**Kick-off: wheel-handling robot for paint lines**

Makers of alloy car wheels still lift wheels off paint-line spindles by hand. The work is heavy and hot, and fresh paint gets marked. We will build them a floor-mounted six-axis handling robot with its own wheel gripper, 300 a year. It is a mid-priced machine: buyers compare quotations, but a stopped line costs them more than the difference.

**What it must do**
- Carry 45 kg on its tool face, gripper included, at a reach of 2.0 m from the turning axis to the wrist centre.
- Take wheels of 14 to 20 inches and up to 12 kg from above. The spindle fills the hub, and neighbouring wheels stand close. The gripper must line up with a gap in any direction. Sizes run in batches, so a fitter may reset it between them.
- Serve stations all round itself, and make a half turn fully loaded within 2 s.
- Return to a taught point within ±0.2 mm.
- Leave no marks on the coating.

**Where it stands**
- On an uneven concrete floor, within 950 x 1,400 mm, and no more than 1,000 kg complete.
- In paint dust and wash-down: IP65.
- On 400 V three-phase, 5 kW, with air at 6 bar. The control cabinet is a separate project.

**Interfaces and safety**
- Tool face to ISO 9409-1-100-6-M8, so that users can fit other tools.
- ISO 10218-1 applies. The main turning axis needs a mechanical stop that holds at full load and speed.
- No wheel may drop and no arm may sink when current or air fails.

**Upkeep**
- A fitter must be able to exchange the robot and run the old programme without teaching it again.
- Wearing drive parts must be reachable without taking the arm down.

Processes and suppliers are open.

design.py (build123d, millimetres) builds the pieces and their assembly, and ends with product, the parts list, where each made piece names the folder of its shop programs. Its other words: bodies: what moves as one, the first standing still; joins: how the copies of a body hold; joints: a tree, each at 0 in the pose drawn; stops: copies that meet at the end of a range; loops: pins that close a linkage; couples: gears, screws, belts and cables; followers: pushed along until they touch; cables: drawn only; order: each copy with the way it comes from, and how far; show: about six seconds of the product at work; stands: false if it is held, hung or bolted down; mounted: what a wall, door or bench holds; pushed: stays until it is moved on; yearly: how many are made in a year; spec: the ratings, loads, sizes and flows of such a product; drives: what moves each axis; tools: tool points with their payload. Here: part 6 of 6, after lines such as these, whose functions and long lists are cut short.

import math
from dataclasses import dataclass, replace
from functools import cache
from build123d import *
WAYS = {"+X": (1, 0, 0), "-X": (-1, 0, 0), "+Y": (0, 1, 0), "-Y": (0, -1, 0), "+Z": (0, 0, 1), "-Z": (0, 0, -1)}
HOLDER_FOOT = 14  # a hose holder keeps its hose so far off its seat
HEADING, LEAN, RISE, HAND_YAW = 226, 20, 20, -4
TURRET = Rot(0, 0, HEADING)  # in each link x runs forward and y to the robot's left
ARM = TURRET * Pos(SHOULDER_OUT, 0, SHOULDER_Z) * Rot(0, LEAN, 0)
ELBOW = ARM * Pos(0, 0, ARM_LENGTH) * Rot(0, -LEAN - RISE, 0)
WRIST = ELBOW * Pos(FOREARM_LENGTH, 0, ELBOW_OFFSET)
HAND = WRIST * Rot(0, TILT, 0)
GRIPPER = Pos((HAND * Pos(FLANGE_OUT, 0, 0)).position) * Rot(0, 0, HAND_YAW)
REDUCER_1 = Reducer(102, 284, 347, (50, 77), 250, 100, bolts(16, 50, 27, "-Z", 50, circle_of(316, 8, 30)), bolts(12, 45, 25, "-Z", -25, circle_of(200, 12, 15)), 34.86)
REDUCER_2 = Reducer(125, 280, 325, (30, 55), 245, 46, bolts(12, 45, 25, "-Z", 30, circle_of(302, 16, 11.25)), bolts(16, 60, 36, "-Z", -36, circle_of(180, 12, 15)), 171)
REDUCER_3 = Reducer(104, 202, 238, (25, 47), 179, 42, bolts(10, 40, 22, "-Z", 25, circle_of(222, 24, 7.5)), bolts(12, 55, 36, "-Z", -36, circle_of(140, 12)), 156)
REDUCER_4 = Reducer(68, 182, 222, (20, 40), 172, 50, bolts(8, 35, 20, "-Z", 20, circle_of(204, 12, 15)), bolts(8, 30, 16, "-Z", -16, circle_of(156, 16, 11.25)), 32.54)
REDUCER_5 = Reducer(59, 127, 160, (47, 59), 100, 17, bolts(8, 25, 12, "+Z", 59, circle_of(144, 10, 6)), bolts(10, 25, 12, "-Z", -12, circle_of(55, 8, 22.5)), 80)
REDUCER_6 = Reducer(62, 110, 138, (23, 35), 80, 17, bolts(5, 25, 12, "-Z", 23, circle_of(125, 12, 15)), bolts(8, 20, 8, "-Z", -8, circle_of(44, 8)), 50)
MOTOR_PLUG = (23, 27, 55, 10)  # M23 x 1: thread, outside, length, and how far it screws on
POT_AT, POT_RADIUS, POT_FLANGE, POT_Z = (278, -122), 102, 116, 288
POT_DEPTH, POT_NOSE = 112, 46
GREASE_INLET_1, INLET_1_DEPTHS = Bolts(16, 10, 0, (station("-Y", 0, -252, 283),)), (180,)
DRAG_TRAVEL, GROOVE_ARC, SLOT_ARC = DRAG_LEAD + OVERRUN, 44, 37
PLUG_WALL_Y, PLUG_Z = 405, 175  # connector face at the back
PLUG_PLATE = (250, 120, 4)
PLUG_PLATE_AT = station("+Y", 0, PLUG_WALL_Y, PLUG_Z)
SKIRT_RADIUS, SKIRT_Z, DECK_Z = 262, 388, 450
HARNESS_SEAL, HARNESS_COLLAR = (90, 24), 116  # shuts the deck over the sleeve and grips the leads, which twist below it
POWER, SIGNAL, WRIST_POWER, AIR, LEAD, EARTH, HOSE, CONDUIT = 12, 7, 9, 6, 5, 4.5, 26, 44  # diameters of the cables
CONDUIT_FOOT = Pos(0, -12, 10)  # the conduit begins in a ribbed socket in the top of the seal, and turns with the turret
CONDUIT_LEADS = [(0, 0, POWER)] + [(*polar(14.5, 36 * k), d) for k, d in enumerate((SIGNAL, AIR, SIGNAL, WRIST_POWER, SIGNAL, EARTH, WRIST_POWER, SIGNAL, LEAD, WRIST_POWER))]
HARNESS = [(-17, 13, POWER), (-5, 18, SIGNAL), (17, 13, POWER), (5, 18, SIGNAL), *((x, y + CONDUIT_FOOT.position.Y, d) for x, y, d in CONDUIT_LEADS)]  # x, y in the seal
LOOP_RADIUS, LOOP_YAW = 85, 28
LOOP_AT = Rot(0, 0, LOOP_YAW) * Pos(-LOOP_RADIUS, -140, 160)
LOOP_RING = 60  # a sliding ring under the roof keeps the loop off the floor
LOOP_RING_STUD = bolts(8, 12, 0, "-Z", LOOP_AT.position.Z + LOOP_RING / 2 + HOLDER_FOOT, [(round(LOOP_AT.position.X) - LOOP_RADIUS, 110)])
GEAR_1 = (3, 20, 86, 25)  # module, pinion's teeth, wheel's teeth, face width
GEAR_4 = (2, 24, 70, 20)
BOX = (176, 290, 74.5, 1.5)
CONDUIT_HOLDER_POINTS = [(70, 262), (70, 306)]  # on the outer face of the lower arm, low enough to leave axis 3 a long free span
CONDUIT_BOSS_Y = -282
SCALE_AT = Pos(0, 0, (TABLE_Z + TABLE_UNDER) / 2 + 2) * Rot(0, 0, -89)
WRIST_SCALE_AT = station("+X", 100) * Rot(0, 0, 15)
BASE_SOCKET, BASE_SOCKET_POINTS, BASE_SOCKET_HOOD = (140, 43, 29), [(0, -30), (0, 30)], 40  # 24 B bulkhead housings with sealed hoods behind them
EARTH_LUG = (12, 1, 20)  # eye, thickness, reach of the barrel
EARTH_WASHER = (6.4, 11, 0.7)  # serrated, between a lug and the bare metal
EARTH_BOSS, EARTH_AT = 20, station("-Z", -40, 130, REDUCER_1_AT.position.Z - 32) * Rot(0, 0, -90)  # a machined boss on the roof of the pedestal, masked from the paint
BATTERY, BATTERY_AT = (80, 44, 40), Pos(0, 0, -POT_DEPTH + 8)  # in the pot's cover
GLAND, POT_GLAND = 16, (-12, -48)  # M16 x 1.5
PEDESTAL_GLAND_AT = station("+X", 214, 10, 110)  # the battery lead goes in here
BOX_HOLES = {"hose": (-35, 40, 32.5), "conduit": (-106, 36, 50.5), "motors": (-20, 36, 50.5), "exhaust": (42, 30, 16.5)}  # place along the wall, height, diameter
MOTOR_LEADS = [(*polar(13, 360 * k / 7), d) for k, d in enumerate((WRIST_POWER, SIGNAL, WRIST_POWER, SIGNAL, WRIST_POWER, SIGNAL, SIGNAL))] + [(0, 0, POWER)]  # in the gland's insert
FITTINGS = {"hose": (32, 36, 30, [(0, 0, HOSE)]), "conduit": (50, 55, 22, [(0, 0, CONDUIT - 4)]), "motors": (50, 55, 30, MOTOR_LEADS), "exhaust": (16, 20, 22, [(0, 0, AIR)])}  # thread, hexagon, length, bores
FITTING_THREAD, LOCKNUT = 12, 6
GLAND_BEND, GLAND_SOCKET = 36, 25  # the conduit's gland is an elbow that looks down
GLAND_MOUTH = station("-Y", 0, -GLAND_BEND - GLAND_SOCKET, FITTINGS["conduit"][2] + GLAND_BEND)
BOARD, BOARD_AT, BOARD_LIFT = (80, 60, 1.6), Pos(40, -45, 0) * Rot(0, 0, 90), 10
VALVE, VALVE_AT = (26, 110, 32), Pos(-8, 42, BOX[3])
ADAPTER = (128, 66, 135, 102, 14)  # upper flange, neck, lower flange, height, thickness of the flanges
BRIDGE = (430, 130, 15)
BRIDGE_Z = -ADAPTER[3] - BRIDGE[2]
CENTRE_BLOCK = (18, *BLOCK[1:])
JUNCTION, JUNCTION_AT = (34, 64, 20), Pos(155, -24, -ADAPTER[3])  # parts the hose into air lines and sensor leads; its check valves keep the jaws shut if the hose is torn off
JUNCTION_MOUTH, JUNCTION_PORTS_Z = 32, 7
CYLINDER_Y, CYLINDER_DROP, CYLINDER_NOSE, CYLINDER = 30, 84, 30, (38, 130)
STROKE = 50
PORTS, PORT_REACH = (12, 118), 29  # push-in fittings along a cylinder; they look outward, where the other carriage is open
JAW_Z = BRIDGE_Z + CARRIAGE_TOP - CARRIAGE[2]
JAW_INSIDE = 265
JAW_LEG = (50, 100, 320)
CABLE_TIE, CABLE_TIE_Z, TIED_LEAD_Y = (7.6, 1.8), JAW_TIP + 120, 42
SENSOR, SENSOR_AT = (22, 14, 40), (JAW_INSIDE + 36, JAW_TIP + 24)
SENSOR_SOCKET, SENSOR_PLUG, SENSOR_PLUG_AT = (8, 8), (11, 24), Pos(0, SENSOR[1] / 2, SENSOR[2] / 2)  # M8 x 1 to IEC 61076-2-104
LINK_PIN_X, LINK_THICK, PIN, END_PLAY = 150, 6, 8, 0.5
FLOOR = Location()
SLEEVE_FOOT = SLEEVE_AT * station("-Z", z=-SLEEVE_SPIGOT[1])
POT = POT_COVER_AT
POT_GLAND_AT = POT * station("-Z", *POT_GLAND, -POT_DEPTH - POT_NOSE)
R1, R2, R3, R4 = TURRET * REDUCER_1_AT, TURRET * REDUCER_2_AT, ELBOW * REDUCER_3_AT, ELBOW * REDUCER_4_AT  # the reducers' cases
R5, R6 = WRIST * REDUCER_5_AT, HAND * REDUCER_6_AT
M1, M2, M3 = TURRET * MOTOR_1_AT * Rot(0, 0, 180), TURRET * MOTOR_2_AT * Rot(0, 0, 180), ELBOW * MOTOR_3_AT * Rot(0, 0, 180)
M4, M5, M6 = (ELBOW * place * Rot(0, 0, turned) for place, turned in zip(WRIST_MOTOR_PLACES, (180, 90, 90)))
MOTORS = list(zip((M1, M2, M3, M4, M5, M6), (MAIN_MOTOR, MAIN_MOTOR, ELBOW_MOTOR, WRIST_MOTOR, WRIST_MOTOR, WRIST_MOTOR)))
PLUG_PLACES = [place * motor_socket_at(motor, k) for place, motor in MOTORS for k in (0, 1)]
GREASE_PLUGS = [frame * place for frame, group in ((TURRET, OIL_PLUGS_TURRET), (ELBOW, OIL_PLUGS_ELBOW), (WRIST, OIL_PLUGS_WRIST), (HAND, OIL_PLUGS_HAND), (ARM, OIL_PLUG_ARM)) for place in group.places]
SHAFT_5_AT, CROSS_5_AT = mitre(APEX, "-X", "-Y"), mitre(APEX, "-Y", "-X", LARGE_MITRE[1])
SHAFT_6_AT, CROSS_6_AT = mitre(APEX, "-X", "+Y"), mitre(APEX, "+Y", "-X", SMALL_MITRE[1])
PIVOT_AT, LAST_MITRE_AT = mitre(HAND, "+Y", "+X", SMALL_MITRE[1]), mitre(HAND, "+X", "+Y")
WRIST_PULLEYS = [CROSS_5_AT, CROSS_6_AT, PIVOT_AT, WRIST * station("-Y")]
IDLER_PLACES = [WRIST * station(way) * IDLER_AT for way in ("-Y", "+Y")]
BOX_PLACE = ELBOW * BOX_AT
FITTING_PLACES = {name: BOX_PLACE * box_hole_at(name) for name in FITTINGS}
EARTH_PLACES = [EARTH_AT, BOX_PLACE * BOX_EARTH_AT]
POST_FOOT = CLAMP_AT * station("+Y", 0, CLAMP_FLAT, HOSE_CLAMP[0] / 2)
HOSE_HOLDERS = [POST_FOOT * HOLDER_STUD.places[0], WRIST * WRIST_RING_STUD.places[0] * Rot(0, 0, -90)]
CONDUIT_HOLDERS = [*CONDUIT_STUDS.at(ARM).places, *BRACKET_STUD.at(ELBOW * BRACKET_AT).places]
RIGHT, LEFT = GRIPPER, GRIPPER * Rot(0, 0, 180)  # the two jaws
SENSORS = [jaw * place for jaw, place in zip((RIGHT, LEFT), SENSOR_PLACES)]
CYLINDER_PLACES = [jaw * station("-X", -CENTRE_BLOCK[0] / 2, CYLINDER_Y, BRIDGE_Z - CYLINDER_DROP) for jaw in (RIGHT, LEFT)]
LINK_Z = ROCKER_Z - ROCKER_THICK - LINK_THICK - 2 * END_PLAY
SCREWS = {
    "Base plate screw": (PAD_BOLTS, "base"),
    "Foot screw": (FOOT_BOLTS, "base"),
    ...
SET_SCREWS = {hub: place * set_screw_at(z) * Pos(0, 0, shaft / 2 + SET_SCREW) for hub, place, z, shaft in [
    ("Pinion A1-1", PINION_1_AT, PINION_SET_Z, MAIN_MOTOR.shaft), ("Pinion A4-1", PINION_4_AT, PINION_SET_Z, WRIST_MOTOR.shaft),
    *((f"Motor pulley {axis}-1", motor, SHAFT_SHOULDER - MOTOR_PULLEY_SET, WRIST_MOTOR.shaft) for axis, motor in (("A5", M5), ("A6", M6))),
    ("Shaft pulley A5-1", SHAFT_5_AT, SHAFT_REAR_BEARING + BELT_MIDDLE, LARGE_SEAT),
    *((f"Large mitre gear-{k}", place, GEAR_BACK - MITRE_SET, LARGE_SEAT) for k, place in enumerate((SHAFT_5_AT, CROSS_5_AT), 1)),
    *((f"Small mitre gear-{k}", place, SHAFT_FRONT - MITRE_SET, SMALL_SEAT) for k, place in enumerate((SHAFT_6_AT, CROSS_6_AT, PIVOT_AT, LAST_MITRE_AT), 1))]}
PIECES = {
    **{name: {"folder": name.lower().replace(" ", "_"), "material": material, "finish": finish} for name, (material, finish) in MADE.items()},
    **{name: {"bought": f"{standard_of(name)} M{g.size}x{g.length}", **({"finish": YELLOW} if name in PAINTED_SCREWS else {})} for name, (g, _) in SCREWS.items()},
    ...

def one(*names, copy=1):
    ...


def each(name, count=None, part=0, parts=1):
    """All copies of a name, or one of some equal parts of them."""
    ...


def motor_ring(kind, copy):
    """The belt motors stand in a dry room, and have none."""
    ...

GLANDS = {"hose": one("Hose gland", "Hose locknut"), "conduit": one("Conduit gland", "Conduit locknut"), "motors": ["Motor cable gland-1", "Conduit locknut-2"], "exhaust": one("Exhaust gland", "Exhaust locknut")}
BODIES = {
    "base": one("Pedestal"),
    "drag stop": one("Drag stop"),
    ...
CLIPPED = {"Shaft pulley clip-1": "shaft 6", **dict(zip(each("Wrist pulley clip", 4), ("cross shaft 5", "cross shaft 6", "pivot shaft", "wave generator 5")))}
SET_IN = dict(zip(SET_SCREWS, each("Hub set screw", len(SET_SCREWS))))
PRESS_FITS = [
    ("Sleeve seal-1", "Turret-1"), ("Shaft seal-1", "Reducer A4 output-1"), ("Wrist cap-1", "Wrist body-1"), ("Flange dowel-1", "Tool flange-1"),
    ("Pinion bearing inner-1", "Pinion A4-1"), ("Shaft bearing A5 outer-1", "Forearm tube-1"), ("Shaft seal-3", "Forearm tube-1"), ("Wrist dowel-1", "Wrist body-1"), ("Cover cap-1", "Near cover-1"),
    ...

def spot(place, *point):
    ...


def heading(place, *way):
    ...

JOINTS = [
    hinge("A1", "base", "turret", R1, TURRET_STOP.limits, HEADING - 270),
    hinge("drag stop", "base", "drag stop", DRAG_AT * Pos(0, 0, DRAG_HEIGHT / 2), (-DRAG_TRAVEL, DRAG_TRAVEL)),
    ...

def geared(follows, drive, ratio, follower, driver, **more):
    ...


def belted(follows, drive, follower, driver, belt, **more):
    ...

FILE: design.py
# Each wrist train is given with the other wrist axes at rest; shafts 5 and 6 are also carried round by A4, and the pivot shaft by A5, which the controller makes up for
COUPLES = [
    geared("centre gear 1", "A1", REDUCER_1.ratio, "Reducer A1 input-1", "Reducer A1 output-1", unit=True),
    geared("rotor 1", "centre gear 1", -GEAR_1[2] / GEAR_1[1], "Pinion A1-1", "Centre gear A1-1"),
    geared("rotor 2", "A2", REDUCER_2.ratio, "Reducer A2 input-1", "Reducer A2 output-1", unit=True),
    geared("rotor 3", "A3", -REDUCER_3.ratio, "Reducer A3 input-1", "Reducer A3 output-1", unit=True),
    geared("centre gear 4", "A4", REDUCER_4.ratio, "Reducer A4 input-1", "Reducer A4 output-1", unit=True),
    geared("rotor 4", "centre gear 4", -GEAR_4[2] / GEAR_4[1], "Pinion A4-1", "Centre gear A4-1"),
    geared("wave generator 5", "A5", REDUCER_5.ratio, "Reducer A5 input-1", "Reducer A5 output-1", unit=True),
    belted("cross shaft 5", "wave generator 5", "Wrist pulley-1", "Wrist pulley-4", "Wrist belt-1"),
    belted("idler 5", "cross shaft 5", "Idler roller-1", "Wrist pulley-1", "Wrist belt-1", crossed=True),
    geared("shaft 5", "cross shaft 5", -1, "Large mitre gear-1", "Large mitre gear-2"),
    belted("rotor 5", "shaft 5", "Motor pulley A5-1", "Shaft pulley A5-1", "Motor belt A5-1"),
    geared("wave generator 6", "A6", -REDUCER_6.ratio, "Reducer A6 input-1", "Reducer A6 output-1", unit=True),
    geared("pivot shaft", "wave generator 6", -1, "Small mitre gear-3", "Small mitre gear-4"),
    belted("cross shaft 6", "pivot shaft", "Wrist pulley-2", "Wrist pulley-3", "Wrist belt-2"),
    belted("idler 6", "cross shaft 6", "Idler roller-2", "Wrist pulley-2", "Wrist belt-2", crossed=True),
    geared("shaft 6", "cross shaft 6", -1, "Small mitre gear-1", "Small mitre gear-2"),
    belted("rotor 6", "shaft 6", "Motor pulley A6-1", "Shaft pulley A6-1", "Motor belt A6-1"),
]


def servo(joint, kind, copy, rated, peak, speed, **more):
    return {"joint": joint, "by": one(f"{kind} motor stator", f"{kind} motor rotor", copy=copy), "rated": rated, "peak": peak, "speed": speed, "brake": True, **more}


# Each torque is the lesser of what the reducer bears and what the motor gives through its ratio at 80 %. Gripper and wheel, held level, ask 230 N m of A4 or A5.
# A1 could turn at 160 degrees a second; a safety-rated limit in its drive holds it to what its stop can take.
DRIVES = [
    servo("A1", "Main", 1, 1960, 4900, 110), servo("A2", "Main", 2, 3000, 7600, 150), servo("A3", "Elbow", 1, 1490, 3700, 160),
    servo("A4", "Wrist", 1, 360, 1080, 250), servo("A5", "Wrist", 2, 268, 675, 250, **{"with": "A4"}), servo("A6", "Wrist", 3, 99, 281, 340, **{"with": "A5"}),  # motor 6 turns with A4 as well
    {"joint": "grip", "by": one("Cylinder barrel", "Cylinder piston"), "rated": 410, "peak": 410, "speed": 150, "brake": True},  # 6 bar on the rod's side; the left jaw has a like cylinder, and the brake is the check valve
]


def cable(d, *stops, finish="black rubber"):
    """Each stop: the body, its frame, a point and the direction there."""
    return {"d": d, "finish": finish, "through": [[body, spot(frame, *point), heading(frame, *way)] for body, frame, point, way in stops]}


def on(body, frame, *points):
    return [(body, frame, point, way) for point, way in points]


UP, DOWN, FORE, AFT, PORT, STARBOARD = WAYS["+Z"], WAYS["-Z"], WAYS["+X"], WAYS["-X"], WAYS["+Y"], WAYS["-Y"]
SOCKET_BACK = PLUG_WALL_Y + PLUG_PLATE[2] - BASE_SOCKET_HOOD
POWER_Z, SIGNAL_Z = (PLUG_Z - v for _, v in BASE_SOCKET_POINTS)
HOSE_END = BOX[0] / 2 - 25  # inside the box

TO_MOTORS, AIR_LINE, EARTH_LINE, TOOL_LINE = (10, 8, 7, 5, 4, 3, 1, 0), 2, 6, 9  # which of the conduit's leads go where
BOARD_EDGE, TERMINAL_Z = [BOARD_AT.position.Y + s * BOARD[0] / 2 for s in (-1, 1)], BOARD_LIFT + BOARD[2] + 4


def bundle_at(place):
    """The harness's section where it runs along the y of a place."""
    return place * Rot(-90, 0, 0) * Rot(0, 0, HEADING - LOOP_YAW)


LOOP_RISE = SLEEVE_FOOT.position.Z - 10 - LOOP_AT.position.Z
LOOP = [bundle_at(Pos((LOOP_RING_STUD.places[0] * Pos(0, 0, LOOP_RING / 2 + HOLDER_FOOT)).position) * Rot(0, 0, 180) * Pos(0, -20, 0)),
        *(bundle_at(LOOP_AT * Rot(0, 0, (k / 3 - 1) * (180 + LOOP_YAW)) * Pos(LOOP_RADIUS, 0, 0)) for k in range(4)), bundle_at(Rot(0, 0, LOOP_YAW) * Pos(0, -LOOP_RISE, LOOP_AT.position.Z))]


def from_base(k):
    """From its socket through the sliding ring, round the loop, up axis 1 and through the grommet in the turret's deck."""
    x, y, d = HARNESS[k]
    power = POWER, WRIST_POWER, EARTH
    row = sorted((lead for lead in HARNESS if (lead[2] in power) == (d in power)), key=lambda lead: spot(LOOP[0], *lead[:2], 0))
    socket = 13 * row.index(HARNESS[k]) - 48, SOCKET_BACK, POWER_Z if d in power else SIGNAL_Z
    return [*on("base", FLOOR, (socket, STARBOARD)), *(("base", place, (x, y, 0), UP) for place in LOOP), *on("base", TURRET, ((x, y, LOOP_AT.position.Z + LOOP_RISE), UP)),
            *on("turret", TURRET, ((x, y, DECK_Z), UP), ((x, y, DECK_Z + HARNESS_SEAL[1] + 4), UP))]


def into_motor(body, axis, k):
    return on(body, PLUG_PLACES[2 * axis - 2 + k], ((0, 0, MOTOR_PLUG[2] - MOTOR_PLUG[3]), DOWN))


def from_conduit(k):
    """Out of the conduit's end and round its gland into the box."""
    u, v, _ = CONDUIT_LEADS[k]
    bend = [Pos(0, -GLAND_BEND, FITTINGS["conduit"][2]) * Rot(angle, 0, 0) * Pos(0, GLAND_BEND, 0) for angle in (90, 45, 0)]
    return [("elbow", FITTING_PLACES["conduit"] * place, (u, v, 0), DOWN) for place in (bend[0] * Pos(0, 0, 5), *bend, Pos(0, 0, -FITTING_THREAD - 2))]


def from_box(k, *points):
    """Across the box and out of its back wall, each through its own bore in the gland."""
    u, v, _ = MOTOR_LEADS[k]
    return from_conduit(TO_MOTORS[k]) + on("elbow", FITTING_PLACES["motors"], ((u, v, -FITTING_THREAD - 2), UP), ((u, v, FITTINGS["motors"][2] + 2), UP)) + on("elbow", ELBOW, *points)


def from_junction(way, y):
    return on("tool", GRIPPER * JUNCTION_AT, ((way * JUNCTION[0] / 2, y, JUNCTION_PORTS_Z), (way, 0, 0)))


def down_jaw(body, jaw, way):
    """Over a jaw's shoulder, down its outside under the tie, and round to the sensor."""
    out, y = JAW_INSIDE + JAW_LEG[0] + LEAD / 2, way * (JAW_LEG[1] + SENSOR[1]) / 2
    return on(body, jaw, ((JAW_INSIDE + 38, way * 15, JAW_Z + 16), FORE), ((out + 5, way * 28, JAW_Z - 8), DOWN), ((out, way * TIED_LEAD_Y, CABLE_TIE_Z - 4), DOWN),
              ((out, y - way * 5, CABLE_TIE_Z - 30), (-0.4, way * 0.6, -1)), ((SENSOR_AT[0], y, SENSOR_AT[1] + SENSOR[2] / 2 + SENSOR_PLUG[1]), DOWN))


def into_port(jaw, k):
    """Down beside the bridge and into a port of a jaw's cylinder."""
    x, y = -CENTRE_BLOCK[0] / 2 - PORTS[k], BRIDGE[1] / 2 + 16
    return on("tool", jaw, ((x, y, BRIDGE_Z - 10), DOWN), ((x, y + 4, BRIDGE_Z - CYLINDER_DROP + 24), DOWN), ((x, CYLINDER_Y + PORT_REACH, BRIDGE_Z - CYLINDER_DROP), STARBOARD))


HOLDER_Y = CONDUIT_BOSS_Y - CONDUIT / 2 - HOLDER_FOOT
EARTH_BARREL = (EARTH_LUG[2], 0, EARTH_WASHER[2] + 3.5)
POST_RING, WRIST_RING = (place * Pos(0, 0, HOSE / 2 + HOLDER_FOOT) for place in HOSE_HOLDERS)
ELBOW_CLAMP = CONDUIT_HOLDERS[-1] * Pos(0, 0, CONDUIT / 2 + HOLDER_FOOT)
HOSE_BIGHT = [((24, 20, 175), (1, -0.4, 0.4)), ((257, 29, 303), (1, 0.8, 0.1)), ((289, 191, 191), (-0.8, 0.5, -1)), ((108, 194, 44), (-1, -0.3, -1)), ((-72, 150, -98), (-1, -0.2, -0.6))]  # 1.3 m from the last ring to the gripper

# Supply, from the controller's cabinet through the two base sockets; its stop circuit cuts the six servo drives and drops the brakes:
#   400 V three-phase from six servo drives: A1 and A2 11 A (28 A peak) on 4 x 2.5 mm2, A3 7 A (18 A) on 4 x 1.5 mm2, A4 to A6 4 A (12 A) on 4 x 1 mm2
#   24 V 5 A from the brake outputs: a pair in each motor's power cable
#   5 V 1.2 A from the drives' encoder inputs: a signal cable to each motor, with its winding sensor; the 3.6 V battery in the pot keeps the count
#   24 V 1 A from the I/O board: through the conduit to the tool board, which fuses it, switches the valve and passes on the two wheel sensors
#   air at 6 bar: from the signal socket through the conduit to the valve, and in two lines through the hose to both ends of both cylinders;
#   the coil opens the jaws, so they stay shut when the current fails
#   earth: the fourth core of each power cable to its motor's frame, and leads of their own to the pedestal and the elbow box; the sockets' earthed housings bond their plate
#   the power socket holds the 18 phases in three modules and the 12 brake wires in one; the signal socket holds 53 wires in three modules and the air in one
CABLES = [
    *(cable(HARNESS[k][2], *from_base(k), *on("turret", TURRET, *way), *into_motor("turret", 1 + k // 2, k % 2)) for k, way in enumerate([
        [((-93, 49, 544), (-1, 0.4, 0)), ((-212, 151, 572), (0.3, 1, 0.4))], [((-69, 57, 570), (-1, 0.5, 0.4)), ((-175, 83, 585), (-1, 0.7, 0)), ((-186, 112, 586), (0.3, 1, 0))],
        [((34, 61, 554), (0.3, 0.7, 1)), ((54, 99, 601), (0.6, 0.9, 1)), ((85, 151, 646), (0.5, 1, 0.6)), ((119, 208, 664), (0.8, 1, 0))],
        [((28, 66, 588), (0.3, 0.6, 1)), ((46, 91, 621), (0.8, 1, 1)), ((85, 145, 665), (0.6, 1, 0.6)), ((137, 218, 700), (0.9, 1, 0.4))]])),
    *(cable(HARNESS[k][2], *from_base(k), finish="green plastic" if HARNESS[k][2] == EARTH else "black rubber") for k in range(4, len(HARNESS))),  # these go on inside the conduit
    cable(CONDUIT, *on("turret", TURRET * Pos(0, 0, DECK_Z) * CONDUIT_FOOT, ((0, 0, 0), UP), ((0, 0, 17), UP)), *on("turret", TURRET, ((4, -110, 648), (0.15, -1, 0.65)), ((120, -320, 686), (1, -0.7, -0.1))),
          *on("lower arm", ARM, ((-12, -338, 45), (0.75, 0.15, 1)), ((CONDUIT_HOLDER_POINTS[0][0], HOLDER_Y, CONDUIT_HOLDER_POINTS[0][1] - 14), UP), ((CONDUIT_HOLDER_POINTS[1][0], HOLDER_Y, CONDUIT_HOLDER_POINTS[1][1] + 14), UP),
              ((13, -443, 534), (-0.6, -1, 0.9))),
          *on("elbow", ARM, ((-146, -494, 784), (-0.3, 0.7, 1))), *on("elbow", ELBOW_CLAMP, ((0, -14, 0), PORT), ((0, 14, 0), PORT)), *on("elbow", ELBOW, ((161, -200, 279), PORT), ((150, -82, 322), (-0.15, 1, 1))),
          *on("elbow", FITTING_PLACES["conduit"] * GLAND_MOUTH, ((0, 0, 0), DOWN), ((0, 0, 3 - GLAND_SOCKET), DOWN))),
    cable(SIGNAL, *on("base", POT * BATTERY_AT, ((POT_GLAND[0], -BATTERY[1] / 2, 28), STARBOARD)), *on("base", POT_GLAND_AT, ((0, 0, -POT_NOSE - 8), UP), ((0, 0, 26), UP)), *on("base", FLOOR, ((282, -90, 64), PORT)),
          *on("base", PEDESTAL_GLAND_AT, ((0, 0, 28), DOWN), ((0, 0, -34), DOWN)), *on("base", FLOOR, ((90, 200, 130), PORT), ((46, SOCKET_BACK, SIGNAL_Z - 10), PORT))),
    *(cable(MOTOR_LEADS[k][2], *from_box(k, *way), *into_motor("elbow", axis, socket)) for k, axis, socket, way in [
        (4, 4, 0, [((-160, -10, 474), (0, -1, -0.6)), ((-136, -69, 385), DOWN)]), (5, 4, 1, [((-172, -14, 486), (0, -1, -0.6)), ((-147, -69, 400), DOWN)]),
        (2, 6, 0, [((-162, 96, 453), (0, 1, -0.4)), ((-152, 154, 384), DOWN), ((-150, 142, 322), (0, -1, -0.9))]), (1, 6, 1, [((-147, 92, 450), (0, 1, -0.4)), ((-141, 153, 386), DOWN), ((-138, 118, 310), STARBOARD)]),
        (0, 5, 0, [((-160, 100, 466), (0, 1, -0.4)), ((-135, 166, 372), DOWN), ((-136, 110, 230), (0, -1, -1)), ((-139, -16, 181), STARBOARD)]),
        (3, 5, 1, [((-176, 96, 466), (0, 1, -0.4)), ((-147, 166, 372), DOWN), ((-147, 110, 226), (0, -1, -1)), ((-142, -50, 168), (0, -1, 0.1))]),
        (7, 3, 0, [((-172, 100, 482), (0, 1, -0.3)), ((-148, 179, 372), DOWN), ((-148, 110, 190), (0, -0.7, -1)), ((-146, 62, 50), DOWN), ((-116, 66, -18), (1, 0.2, -0.4))]),
        (6, 3, 1, [((-156, 100, 490), (0, 1, -0.3)), ((-135, 179, 372), DOWN), ((-135, 110, 190), (0, -0.7, -1)), ((-128, 72, 70), (0.2, 0, -1))])]),
    cable(HOSE, *on("elbow", FITTING_PLACES["hose"], ((0, 0, -25), UP), ((0, 0, FITTINGS["hose"][2] + 2), UP)), *on("elbow", ELBOW, ((188, 11, 454), (1, -0.9, -1)), ((262, -58, 450), (1, -0.6, 0.7))),
          *on("forearm", POST_RING, ((0, 14, 0), STARBOARD), ((0, -14, 0), STARBOARD)), *on("forearm", WRIST_RING, ((0, -14, 0), PORT), ((0, 14, 0), PORT)),
          *on("forearm", WRIST, *HOSE_BIGHT),
          *on("tool", GRIPPER * JUNCTION_AT, ((0, 0, JUNCTION_MOUTH), DOWN))),
    cable(LEAD, *from_junction(1, 0), *on("tool", GRIPPER, ((BRIDGE[0] / 2 - 8, -14, -ADAPTER[3] + 7), FORE), ((BRIDGE[0] / 2 + 14, -12, BRIDGE_Z - 10), DOWN)), *down_jaw("right jaw", RIGHT, -1)),
    cable(LEAD, *from_junction(-1, 26), *on("tool", GRIPPER, ((0, 76, -ADAPTER[3] + 17), AFT), ((-BRIDGE[0] / 2 + 8, 0, -ADAPTER[3] + 7), AFT), ((-BRIDGE[0] / 2 - 14, 0, BRIDGE_Z - 10), DOWN)), *down_jaw("left jaw", LEFT, 1)),
    *(cable(AIR, *from_junction(-1, y), *on("tool", GRIPPER, *(((u, v, -ADAPTER[3] + lift), along) for u, v, lift, along in way)), *into_port(jaw, k)) for y, way, jaw, k in [
        (-24, [(123, -63, 8, STARBOARD)], LEFT, 1), (-12, [(95, -22, 14, (-1, -0.4, 0)), (45, -70, 14, (-1, -0.7, -0.3))], LEFT, 0),
        (2, [(92, 18, 20, (-1, 0.7, 0)), (20, 80, 22, AFT)], RIGHT, 0), (14, [(96, 34, 28, (-1, 0.8, 0)), (0, 90, 30, AFT), (-95, 86, 22, AFT)], RIGHT, 1)]),
    cable(LEAD, *from_conduit(TOOL_LINE), *on("elbow", BOX_PLACE, ((57, -102, 18), (-1, 0, -0.3)), ((BOARD_AT.position.X, BOARD_EDGE[0], TERMINAL_Z), PORT))),
    cable(LEAD, *on("elbow", BOX_PLACE, ((BOARD_AT.position.X - 16, BOARD_EDGE[1], TERMINAL_Z), PORT), ((VALVE_AT.position.X + VALVE[0] / 2, 30, TERMINAL_Z), AFT))),
    cable(LEAD, *on("elbow", BOX_PLACE, ((BOARD_AT.position.X + 10, BOARD_EDGE[1], TERMINAL_Z), PORT), ((42, 20, 36), UP), ((40, -20, 48), STARBOARD), ((HOSE_END, BOX_HOLES["hose"][0], BOX_HOLES["hose"][1] + 5), FORE))),
    cable(AIR, *from_conduit(AIR_LINE), *on("elbow", BOX_PLACE, ((23, -58, 36), (-1, 1, -0.4)), ((VALVE_AT.position.X, VALVE_AT.position.Y - VALVE[1] / 2, 24), PORT))),
    *(cable(AIR, *on("elbow", BOX_PLACE, ((VALVE_AT.position.X + VALVE[0] / 2, y, 28), FORE), ((HOSE_END, BOX_HOLES["hose"][0] + aside, BOX_HOLES["hose"][1] - 4), FORE))) for y, aside in ((-6, -4), (6, 4))),
    cable(AIR, *on("elbow", BOX_PLACE, ((VALVE_AT.position.X - VALVE[0] / 2, BOX_HOLES["exhaust"][0], 22), AFT)), *on("elbow", FITTING_PLACES["exhaust"], ((0, 0, -FITTING_THREAD - 2), UP), ((0, 0, 10), UP))),
    cable(EARTH, *on("base", FLOOR, ((-24, SOCKET_BACK, POWER_Z + 10), STARBOARD), ((-30, 240, 216), STARBOARD)), *on("base", EARTH_AT, (EARTH_BARREL, AFT)), finish="green plastic"),
    cable(EARTH, *from_conduit(EARTH_LINE), *on("elbow", BOX_PLACE, ((39, -127, 25), (-1, 0.5, -0.8)), ((31, -106, 8), (0.5, 1, -0.4))), *on("elbow", EARTH_PLACES[1], (EARTH_BARREL, AFT)), finish="green plastic"),
]


def put(copies, place, travel, *way):
    """A step: the copies come from the given way in a place, or else along its z."""
    return {"put": [copies] if isinstance(copies, str) else copies, "from": heading(place, *way), "travel": travel}


def drive_in(name, part=0, parts=1):
    group = SCREWS[name][0]
    return put(each(name, part=part, parts=parts), group.places[part * len(group.places) // parts], group.length + 5)


def drive_round(name, centre, lift=6, aside=150):
    """Screws that come in sideways, from outside their circle about the z of a place, and are then driven."""
    group, steps = SCREWS[name][0], []
    for copy, place in zip(each(name), group.places):
        x, y, _ = (centre.inverse() * place).position
        steps.append({"put": [copy], "path": [tuple(c * (group.length + lift) for c in heading(place)), tuple(c * aside for c in heading(centre, x, y, 0))]})
    return steps


def bench(name, first, *steps):
    return {"group": name, "steps": [{"put": [first] if isinstance(first, str) else first}, *steps]}


def fit(name, place, travel, way, first, *steps):
    """Builds a group on the bench and brings it to its place."""
    return [bench(name, first, *steps), put("@" + name, place, travel, *way)]


def rings(kind, copy=1):
    return one(f"{kind} inner", f"{kind} outer", copy=copy)


def stretched(*copies):
    return {"put": list(copies), "in_place": "wound"}  # an endless belt is laid slack over its pulleys and then tensioned


def stop_up(*copies):
    return [put(f"Grease plug-{k}", GREASE_PLUGS[k - 1], 20) for k in copies]


def plug_in(axis):
    """A motor's two plugs come in from behind it and past its sockets, and are then screwed on."""
    motor = MOTORS[axis - 1][0]
    legs = (heading(PLUG_PLACES[2 * axis - 1]), MOTOR_PLUG[3] + 2), (heading(motor, *FORE), 30), (heading(motor), 200)
    return {"put": each("Motor plug", 12, axis - 1, 6), "path": [tuple(c * length for c in way) for way, length in legs]}


def lock(hub):
    return put(SET_IN[hub], SET_SCREWS[hub], 20)


def clip_on(copy, shaft):
    """An E-clip comes down beside the shaft's end, and is pushed across."""
    return {"put": [copy], "path": [tuple(c * 22 for c in heading(shaft, *AFT)), tuple(c * 30 for c in heading(shaft))]}


def fit_motor(axis, kind, copy, place, travel, *on_shaft):
    parts = one(*(f"{kind} motor {part}" for part in ("stator", "rotor", "brake", "encoder")), copy=copy)
    return fit(f"motor {axis}", place, travel, UP, parts, *(put(ring, place, 60, *DOWN) for ring in motor_ring(kind, copy)), *on_shaft)


def fit_reducer(axis, place, travel, parts, *steps):
    return [*fit(f"reducer {axis}", place, travel, DOWN, one(*(f"Reducer {axis} {part}" for part in parts)), put(f"O-ring {axis}-1", place, 60), *steps), drive_in(f"Case screw {axis}")]


def cross_shaft(k, shaft, gear, key, housing, place):
    """A cross shaft with its bearings, housing and pulley; k counts the three of them."""
    return [shaft, put(key, place, 10, *FORE), put(gear, place, 40, *DOWN), lock(gear), put(rings("Cross bearing", 2 * k + 1), place, 70), put(housing, place, 70),
            put(f"Cross seal-{k + 1}", place, 60), put(rings("Cross bearing", 2 * k + 2), place, 50), put(f"Pulley key-{k + 1}", place, 10, *FORE), put(f"Wrist pulley-{k + 1}", place, 40), clip_on(f"Wrist pulley clip-{k + 1}", place)]


def fit_carriage(k, jaw):
    return fit(f"carriage {k + 1}", jaw, 100, FORE, f"Carriage-{k + 1}", put(each("Guide bush", 8, 2 * k, 4), jaw, 30, *FORE), put(each("Guide bush", 8, 2 * k + 1, 4), jaw, 30, *AFT))


def fit_jaw(k, jaw):
    pads = [step for pad, sleeve in zip(each("Rim pad", 4, k, 2), each("Pad sleeve", 4, k, 2)) for step in fit(f"moulded {pad.lower()}", jaw, 20, UP, sleeve, put(pad, jaw, 35))]  # these come joined from the mould
    return [*fit(f"jaw {k + 1}", jaw, 40, DOWN, f"Jaw leg-{k + 1}", put(f"Jaw foot-{k + 1}", jaw, 20, *DOWN), put(f"Sensor guard-{k + 1}", jaw, 20, *DOWN), drive_in("Jaw foot screw", k, 2),
                 *pads, drive_in("Rim pad screw", k, 2), put(each("Rim pad nut", 4, k, 2), jaw, 25, *DOWN), put(f"Wheel sensor-{k + 1}", SENSORS[k], 20, *PORT), drive_in("Sensor screw", k, 2),
                 put(f"Sensor plug-{k + 1}", jaw, 12), put(f"Jaw beam-{k + 1}", jaw, 20, *AFT), drive_in("Jaw leg screw", k, 2)),
            drive_in("Jaw beam screw", k, 2), {"put": [f"Cable tie-{k + 1}"], "in_place": "wound"}]


# Cables are laid as each joint is closed. At the end the six gear rooms are filled through their plugs with fluid grease (NLGI 00), in which the wrist's mitre gears dip. Those steps are left out
ORDER = [
    {"put": each("Floor pad", 4)}, put(each("Floor anchor", 16), FLOOR, 30), put(each("Shim", 4), FLOOR, 20), put("Base plate-1", FLOOR, 30), drive_in("Base plate screw"), put(one("Foot dowel", "Foot diamond pin"), FLOOR, 30),
    *fit("column", FLOOR, 60, UP, "Turret-1",
         put("Sleeve seal-1", FLOOR, 90, *DOWN),
         *fit_reducer("A1", R1, 120, ("case", "output", "input"), put("Centre gear A1-1", R1, 30), drive_in("Centre gear screw A1")),
         *fit("pedestal", FLOOR, 170, DOWN, "Pedestal-1",
              *fit("sleeve", FLOOR, 40, UP, "Cable sleeve-1", put("Sleeve O-ring-1", SLEEVE_FOOT, 15), put("Sleeve bush-1", SLEEVE_FOOT, 15)), drive_in("Sleeve screw"), put("Grease inlet plug-1", GREASE_INLET_1.places[0], 20),
              put(each("Drag buffer", 2), FLOOR, 65), drive_in("Drag buffer screw"), put("Drag stop-1", FLOOR, 65), put("Wiper ring-1", FLOOR, 50), drive_in("Wiper ring screw"), drive_in("Keeper screw"),
              put(["Post dowel-1", "Diamond pin-2"], FLOOR, 20), put("Zero post-1", FLOOR, 20), drive_in("Zero post screw"),
              put("Axis scale-1", SCALE_AT, 20, *FORE), drive_in("Scale screw", 0, 2), drive_in("Scale screw", 1, 2),
              put("Cable gland-2", PEDESTAL_GLAND_AT, 30), put("Earth washer-1", EARTH_AT, 20), put("Earth lug-1", EARTH_AT, 20), drive_in("Earth screw"), put("Harness ring-1", FLOOR, 160, *DOWN),
              bench("pot", "Pot cover-1", put("Cable gland-1", POT_GLAND_AT, 20), put("Encoder battery-1", FLOOR, 120), drive_in("Battery screw"), put("Pot gasket-1", FLOOR, 10)),
              {"put": ["@pot"], "path": [(0, 0, -2), (POT_AT[0], POT_AT[1], 0)]}, drive_in("Pot cover screw"),
              put("Connector gasket-1", PLUG_PLATE_AT, 20), put("Connector plate-1", PLUG_PLATE_AT, 20), drive_in("Connector plate screw"), put(each("Base socket", 2), PLUG_PLATE_AT, 50), drive_in("Base socket screw")),
         drive_in("Output screw A1")),
    *drive_round("Foot screw", FLOOR),
    put(each("Lifting eye", 2), FLOOR, 30), *stop_up(1, 2, 3), put(each("Deck plug", 8), FLOOR, 15), put("Harness grommet-1", FLOOR, 30), put("Zero plate-1", FLOOR, 15), drive_in("Zero plate screw"),
    put(each("Shoulder buffer", 2), R2, 20, *DOWN), drive_in("Shoulder buffer screw"),
    *fit_motor("A1", "Main", 1, M1, 70, put("Pinion A1-1", M1, 50, *DOWN), lock("Pinion A1-1")), drive_in("Motor screw A1"), plug_in(1),
    *fit_reducer("A2", R2, 140, ("case", "output")),
    *fit_motor("A2", "Main", 2, M2, 230, put("Reducer A2 input-1", M2, 50, *DOWN), drive_in("Input gear screw A2")), drive_in("Motor screw A2"), plug_in(2),
    *fit("lower arm", R2, 60, DOWN, "Lower arm-1", put(each("Elbow buffer", 2), ARM, 20, *PORT), drive_in("Elbow buffer screw"), put("Rating plate-1", ARM, 20, *PORT), drive_in("Rating plate screw"),
         put(each("Conduit holder", 2), ARM, 20, *STARBOARD), *stop_up(12)),
    put(each("Output washer A2", 12), R2, 150, *DOWN), drive_in("Output screw A2"),
    *fit("elbow", R3, 60, UP, "Elbow housing-1",
         put(each("Partition plug", 3) + one("Motor plate dowel", "Diamond pin"), ELBOW, 110, *AFT), put("Shaft seal-2", ELBOW, 90, *AFT), *stop_up(4, 5, 6, 7),
         put("Conduit bracket-1", ELBOW, 20, *STARBOARD), drive_in("Bracket screw"), put("Conduit holder-3", CONDUIT_HOLDERS[-1], 20),
         *fit_reducer("A3", R3, 110, ("case", "output")),
         *fit_motor("A3", "Elbow", 1, M3, 360, put("Reducer A3 input-1", M3, 50, *DOWN), drive_in("Input gear screw A3")), drive_in("Motor screw A3"), plug_in(3),
         *fit_reducer("A4", R4, 110, ("case", "output", "input"), put("Shaft seal-1", R4, 15, *DOWN), put("Centre gear A4-1", R4, 30), drive_in("Centre gear screw A4"))),
    put(each("Output washer A3", 12), R2, 110, *DOWN), drive_in("Output screw A3"), put(each("Hub cap", 2), R2, 110, *DOWN),
    put("Forearm tube-1", ELBOW, 30, *FORE), *drive_round("Output screw A4", R4, 120, 80), put("Shaft seal-3", ELBOW, 30, *FORE),
    *fit("outer shaft", ELBOW, 780, FORE, "Shaft A5-1", put(rings("Shaft bearing A5"), ELBOW, 45, *FORE), put("Large key-1", SHAFT_5_AT, 10, *FORE)),
    put("Bearing retainer-1", ELBOW, 30, *FORE), drive_in("Retainer screw"), put("Large mitre gear-1", ELBOW, 40, *FORE), lock("Large mitre gear-1"),
    *fit("inner shaft", ELBOW, 780, FORE, "Shaft A6-1", put(rings("Shaft bearing A6"), ELBOW, 35, *FORE), put("Small key-1", SHAFT_6_AT, 10, *FORE), put("Small mitre gear-1", ELBOW, 30, *FORE), lock("Small mitre gear-1")),
    put("Inner shaft seal-1", ELBOW, 45, *AFT), put(rings("Shaft bearing A6", 2), ELBOW, 40, *AFT), put("Small key-2", SHAFT_6_AT, 10, *FORE),
    put(rings("Shaft bearing A5", 2), ELBOW, 80, *AFT), put("Large key-2", SHAFT_5_AT, 10, *FORE), put("Shaft pulley A5-1", ELBOW, 70, *AFT), lock("Shaft pulley A5-1"), stretched("Motor belt A5-1"),
    put("Shaft pulley A6-1", ELBOW, 40, *AFT), clip_on("Shaft pulley clip-1", SHAFT_6_AT), stretched("Motor belt A6-1"),
    put("Motor plate-1", ELBOW, 30, *AFT), drive_in("Motor plate screw"),  # both belts hang ready behind it, and its window stays open until they are tensioned
    *fit_motor("A4", "Wrist", 1, M4, 170, *fit("pinion", M4, 50, DOWN, "Pinion A4-1", put("Pinion seal-1", M4, 120), put(rings("Pinion bearing"), M4, 120)), lock("Pinion A4-1")), drive_in("Motor screw A4"),
    *fit_motor("A5", "Wrist", 2, M5, 90, put("Motor pulley A5-1", M5, 50, *DOWN), lock("Motor pulley A5-1")),
    put(each("Belt motor washer", 8, 0, 2), M5, 20), drive_in("Belt motor screw", 0, 2),
    *fit_motor("A6", "Wrist", 3, M6, 70, put("Motor pulley A6-1", M6, 50, *DOWN), lock("Motor pulley A6-1")),
    put(each("Belt motor washer", 8, 1, 2), M6, 20), drive_in("Belt motor screw", 1, 2),
    put("Belt cover-1", ELBOW, 20, *AFT), drive_in("Belt cover screw"), plug_in(4), plug_in(5), plug_in(6),
    *fit("wrist", WRIST, 250, FORE, "Wrist body-1",
         put("Wrist cap-1", WRIST, 20, *FORE), put("Wrist dowel-1", WRIST, 20, *AFT), *stop_up(8, 9),
         *fit("tilting housing", WRIST, 200, FORE, "Tilting housing-1", *stop_up(10, 11), put("Tool socket-1", HAND, 20), drive_in("Tool socket screw"),
              put("Wrist scale-1", HAND * WRIST_SCALE_AT, 20, *FORE), drive_in("Wrist scale screw", 0, 2), drive_in("Wrist scale screw", 1, 2)),
         *fit("reducer A5", R5, 70, UP, one("Reducer A5 case", "Reducer A5 output", "Reducer A5 input"), put("O-ring A5-1", R5, 60, *DOWN), put("Output dowel-1", R5, 20, *DOWN)), drive_in("Case screw A5"),
         put("Pressure ring-1", R5, 145, *DOWN), drive_in("Output screw A5"), put("Wrist pulley-4", R5, 40), clip_on("Wrist pulley clip-4", WRIST_PULLEYS[3]),
         *fit_reducer("A6", R6, 130, ("case", "output", "input"), put("Small mitre gear-4", R6, 30), lock("Small mitre gear-4")),
         *fit("trunnion", PIVOT_AT, 100, UP, *cross_shaft(2, "Cross shaft A6-2", "Small mitre gear-3", "Small key-4", "Trunnion-1", PIVOT_AT), put(rings("Trunnion bearing"), PIVOT_AT, 50)), drive_in("Trunnion screw"),
         put("Tool flange-1", GRIPPER, 30, *DOWN), drive_in("Output screw A6"), put("Flange dowel-1", GRIPPER, 20, *DOWN)),
    *drive_round("Wrist screw", R4),
    *fit("far cartridge", CROSS_5_AT, 90, UP, *cross_shaft(0, "Cross shaft A5-1", "Large mitre gear-2", "Large key-3", "Cartridge-1", CROSS_5_AT)), drive_in("Cartridge screw", 0, 2),
    *fit("near cartridge", CROSS_6_AT, 100, UP, *cross_shaft(1, "Cross shaft A6-1", "Small mitre gear-2", "Small key-3", "Cartridge-2", CROSS_6_AT)), drive_in("Cartridge screw", 1, 2),
    stretched(*each("Wrist belt", 2)),
    *(put(one("Idler hub", "Idler roller", copy=k), place, 30) for k, place in enumerate(IDLER_PLACES, 1)), drive_in("Idler screw", 0, 2), drive_in("Idler screw", 1, 2),
    put("Near gasket-1", WRIST, 40, *PORT), put("Near cover-1", WRIST, 40, *PORT), drive_in("Near cover screw"), put("Cover cap-1", WRIST, 15, *PORT),
    put("Mastering plug-1", WRIST, 15, *STARBOARD), put("Far gasket-1", WRIST, 40, *STARBOARD), put("Far cover-1", WRIST, 40, *STARBOARD), drive_in("Far cover screw"),
    *fit("hose post", POST_FOOT, 80, UP, "Post saddle-1", put("Post stud-1", POST_FOOT, 25), put("Hose post-1", POST_FOOT, 25), put("Hose holder-1", POST_FOOT, 20)),
    put("Saddle cap-1", POST_FOOT, 80, *DOWN), drive_in("Clamp screw"), put("Hose holder-2", WRIST, 20),
    put("Box mat-1", BOX_PLACE, 20),
    *fit("box", BOX_PLACE, 20, UP, "Elbow box-1", put(each("Board standoff", 4), BOX_PLACE, 15, *DOWN),
         *(step for name, (gland, nut) in GLANDS.items() for step in (put(gland, FITTING_PLACES[name], 15), {"put": [nut], "path": [tuple(c * 12 for c in heading(FITTING_PLACES[name], *DOWN)), tuple(c * 80 for c in heading(BOX_PLACE))]})),
         put("Tool board-1", BOX_PLACE, 80), drive_in("Board screw"), put("Earth washer-2", BOX_PLACE, 80), put("Earth lug-2", BOX_PLACE, 80), drive_in("Box earth screw"), put("Earth nut-1", BOX_PLACE, 15, *DOWN)),
    put(each("Lid spacer", 4), BOX_PLACE, 90), put("Gripper valve-1", BOX_PLACE, 80), drive_in("Valve screw"), put("Lid gasket-1", BOX_PLACE, 20), put("Box lid-1", BOX_PLACE, 20), drive_in("Lid screw"),
    *fit("gripper", GRIPPER, 30, DOWN, "Centre block-1",
         put("Rocker stud-1", GRIPPER, 25, *DOWN), put("Rocker post-1", GRIPPER, 20, *DOWN),
         *(put(one("Cylinder barrel", "Cylinder piston", copy=k), place, 180) for k, place in enumerate(CYLINDER_PLACES, 1)),
         *(put(f"Cylinder nut-{k}", place, 100, *DOWN) for k, place in enumerate(CYLINDER_PLACES, 1)),
         *fit_carriage(0, RIGHT), *fit_carriage(1, LEFT), put(each("Guide rod", 2), RIGHT, 400, *FORE),
         put("End block-1", RIGHT, 20, *FORE), drive_in("Guide rod screw", 0, 2), put("End block-2", LEFT, 20, *FORE), drive_in("Guide rod screw", 1, 2),
         *fit("bridge", GRIPPER, 20, UP, "Bridge-1", put("Gripper junction-1", GRIPPER, 30), drive_in("Junction screw")), drive_in("Block screw"), put("Adapter-1", GRIPPER, 20), *drive_round("Bridge bolt", GRIPPER),
         *fit_jaw(0, RIGHT), *fit_jaw(1, LEFT),
         put("Rocker-1", GRIPPER, 20, *DOWN), put("Rocker pivot-1", GRIPPER, 25, *DOWN), put(each("Link", 2), GRIPPER, 20, *DOWN), put(each("Rocker pin", 2) + each("Jaw pin", 2), GRIPPER, 35, *DOWN),
         put(each("Strap", 4), GRIPPER, 8), drive_in("Strap screw"), put("Guard disc-1", GRIPPER, 100, *DOWN), drive_in("Disc screw"), put(each("Disc nut", 4), GRIPPER, 20, *DOWN)),
    *drive_round("Adapter bolt", GRIPPER),
]

product = {
    "name": "Six-axis handling robot with wheel gripper",
    "yearly": 300,
    "pieces": PIECES,
    "bodies": BODIES,
    "joins": [*([*pair, "press"] for pair in PRESS_FITS), *([clip, BODIES[body][0], "snap"] for clip, body in CLIPPED.items()), *([copy, "Forearm tube-1", "clamp"] for copy in one("Post saddle", "Saddle cap")),
              *([*one("Cable tie", "Jaw leg", copy=k), "tie"] for k in (1, 2)), *([*pair, "overmould"] for pair in zip(each("Rim pad", 4), each("Pad sleeve", 4)))],
    "joints": JOINTS,
    "stops": [*({"joint": "grip", "at": end, "between": one("Cylinder piston", "Cylinder barrel")} for end in (0, STROKE)),
              *({"joint": "drag stop", "at": s * DRAG_TRAVEL, "between": ["Drag stop-1", copy]} for s, copy in zip((-1, 1), each("Drag buffer", 2)))],
    "followers": [{"joint": "drag stop", "between": one("Drag stop", "Turret"), "pushed": True}],
    "loops": [{"between": [f"{name} link", f"{name} jaw"], "at": spot(jaw, LINK_PIN_X, 0, LINK_Z), "axis": UP} for name, jaw in (("right", RIGHT), ("left", LEFT))],
    "couples": COUPLES,
    "drives": DRIVES,
    "tools": [{"on": "Tool flange-1", "at": spot(GRIPPER), "payload_kg": 45}],  # all that hangs on the flange: the gripper takes 31 kg of it, and leaves 14 kg for a wheel
    "cables": CABLES,
    "order": ORDER,
    "show": [
        {"move": {"A2": 18, "A3": 14, "A5": -32}, "seconds": 1.2},
        {"move": {"grip": STROKE}, "seconds": 0.5},
        {"move": {"A2": -8, "A3": 6, "A5": 2}, "seconds": 1},
        {"move": {"A1": 80, "A4": 25, "A6": 80}, "seconds": 1.4},
        {"move": {"A2": 30, "A3": 20, "A4": 0, "A5": -50}, "seconds": 1.1},
        {"move": {"grip": 0}, "seconds": 0.4},
        {"move": {"A1": 0, "A2": 0, "A3": 0, "A5": 0, "A6": 0}, "seconds": 1.4},
    ],
    "stands": False,
    "mounted": each("Floor pad", 4) + each("Floor anchor", 16),  # the anchors go 130 into the concrete, and are drawn down to the floor only
    "spec": {"grams": 883_000, "volts": 400, "watts": 5000, "ip": 65, "mates": [["Tool flange-1", "PCD 100"]]},
}
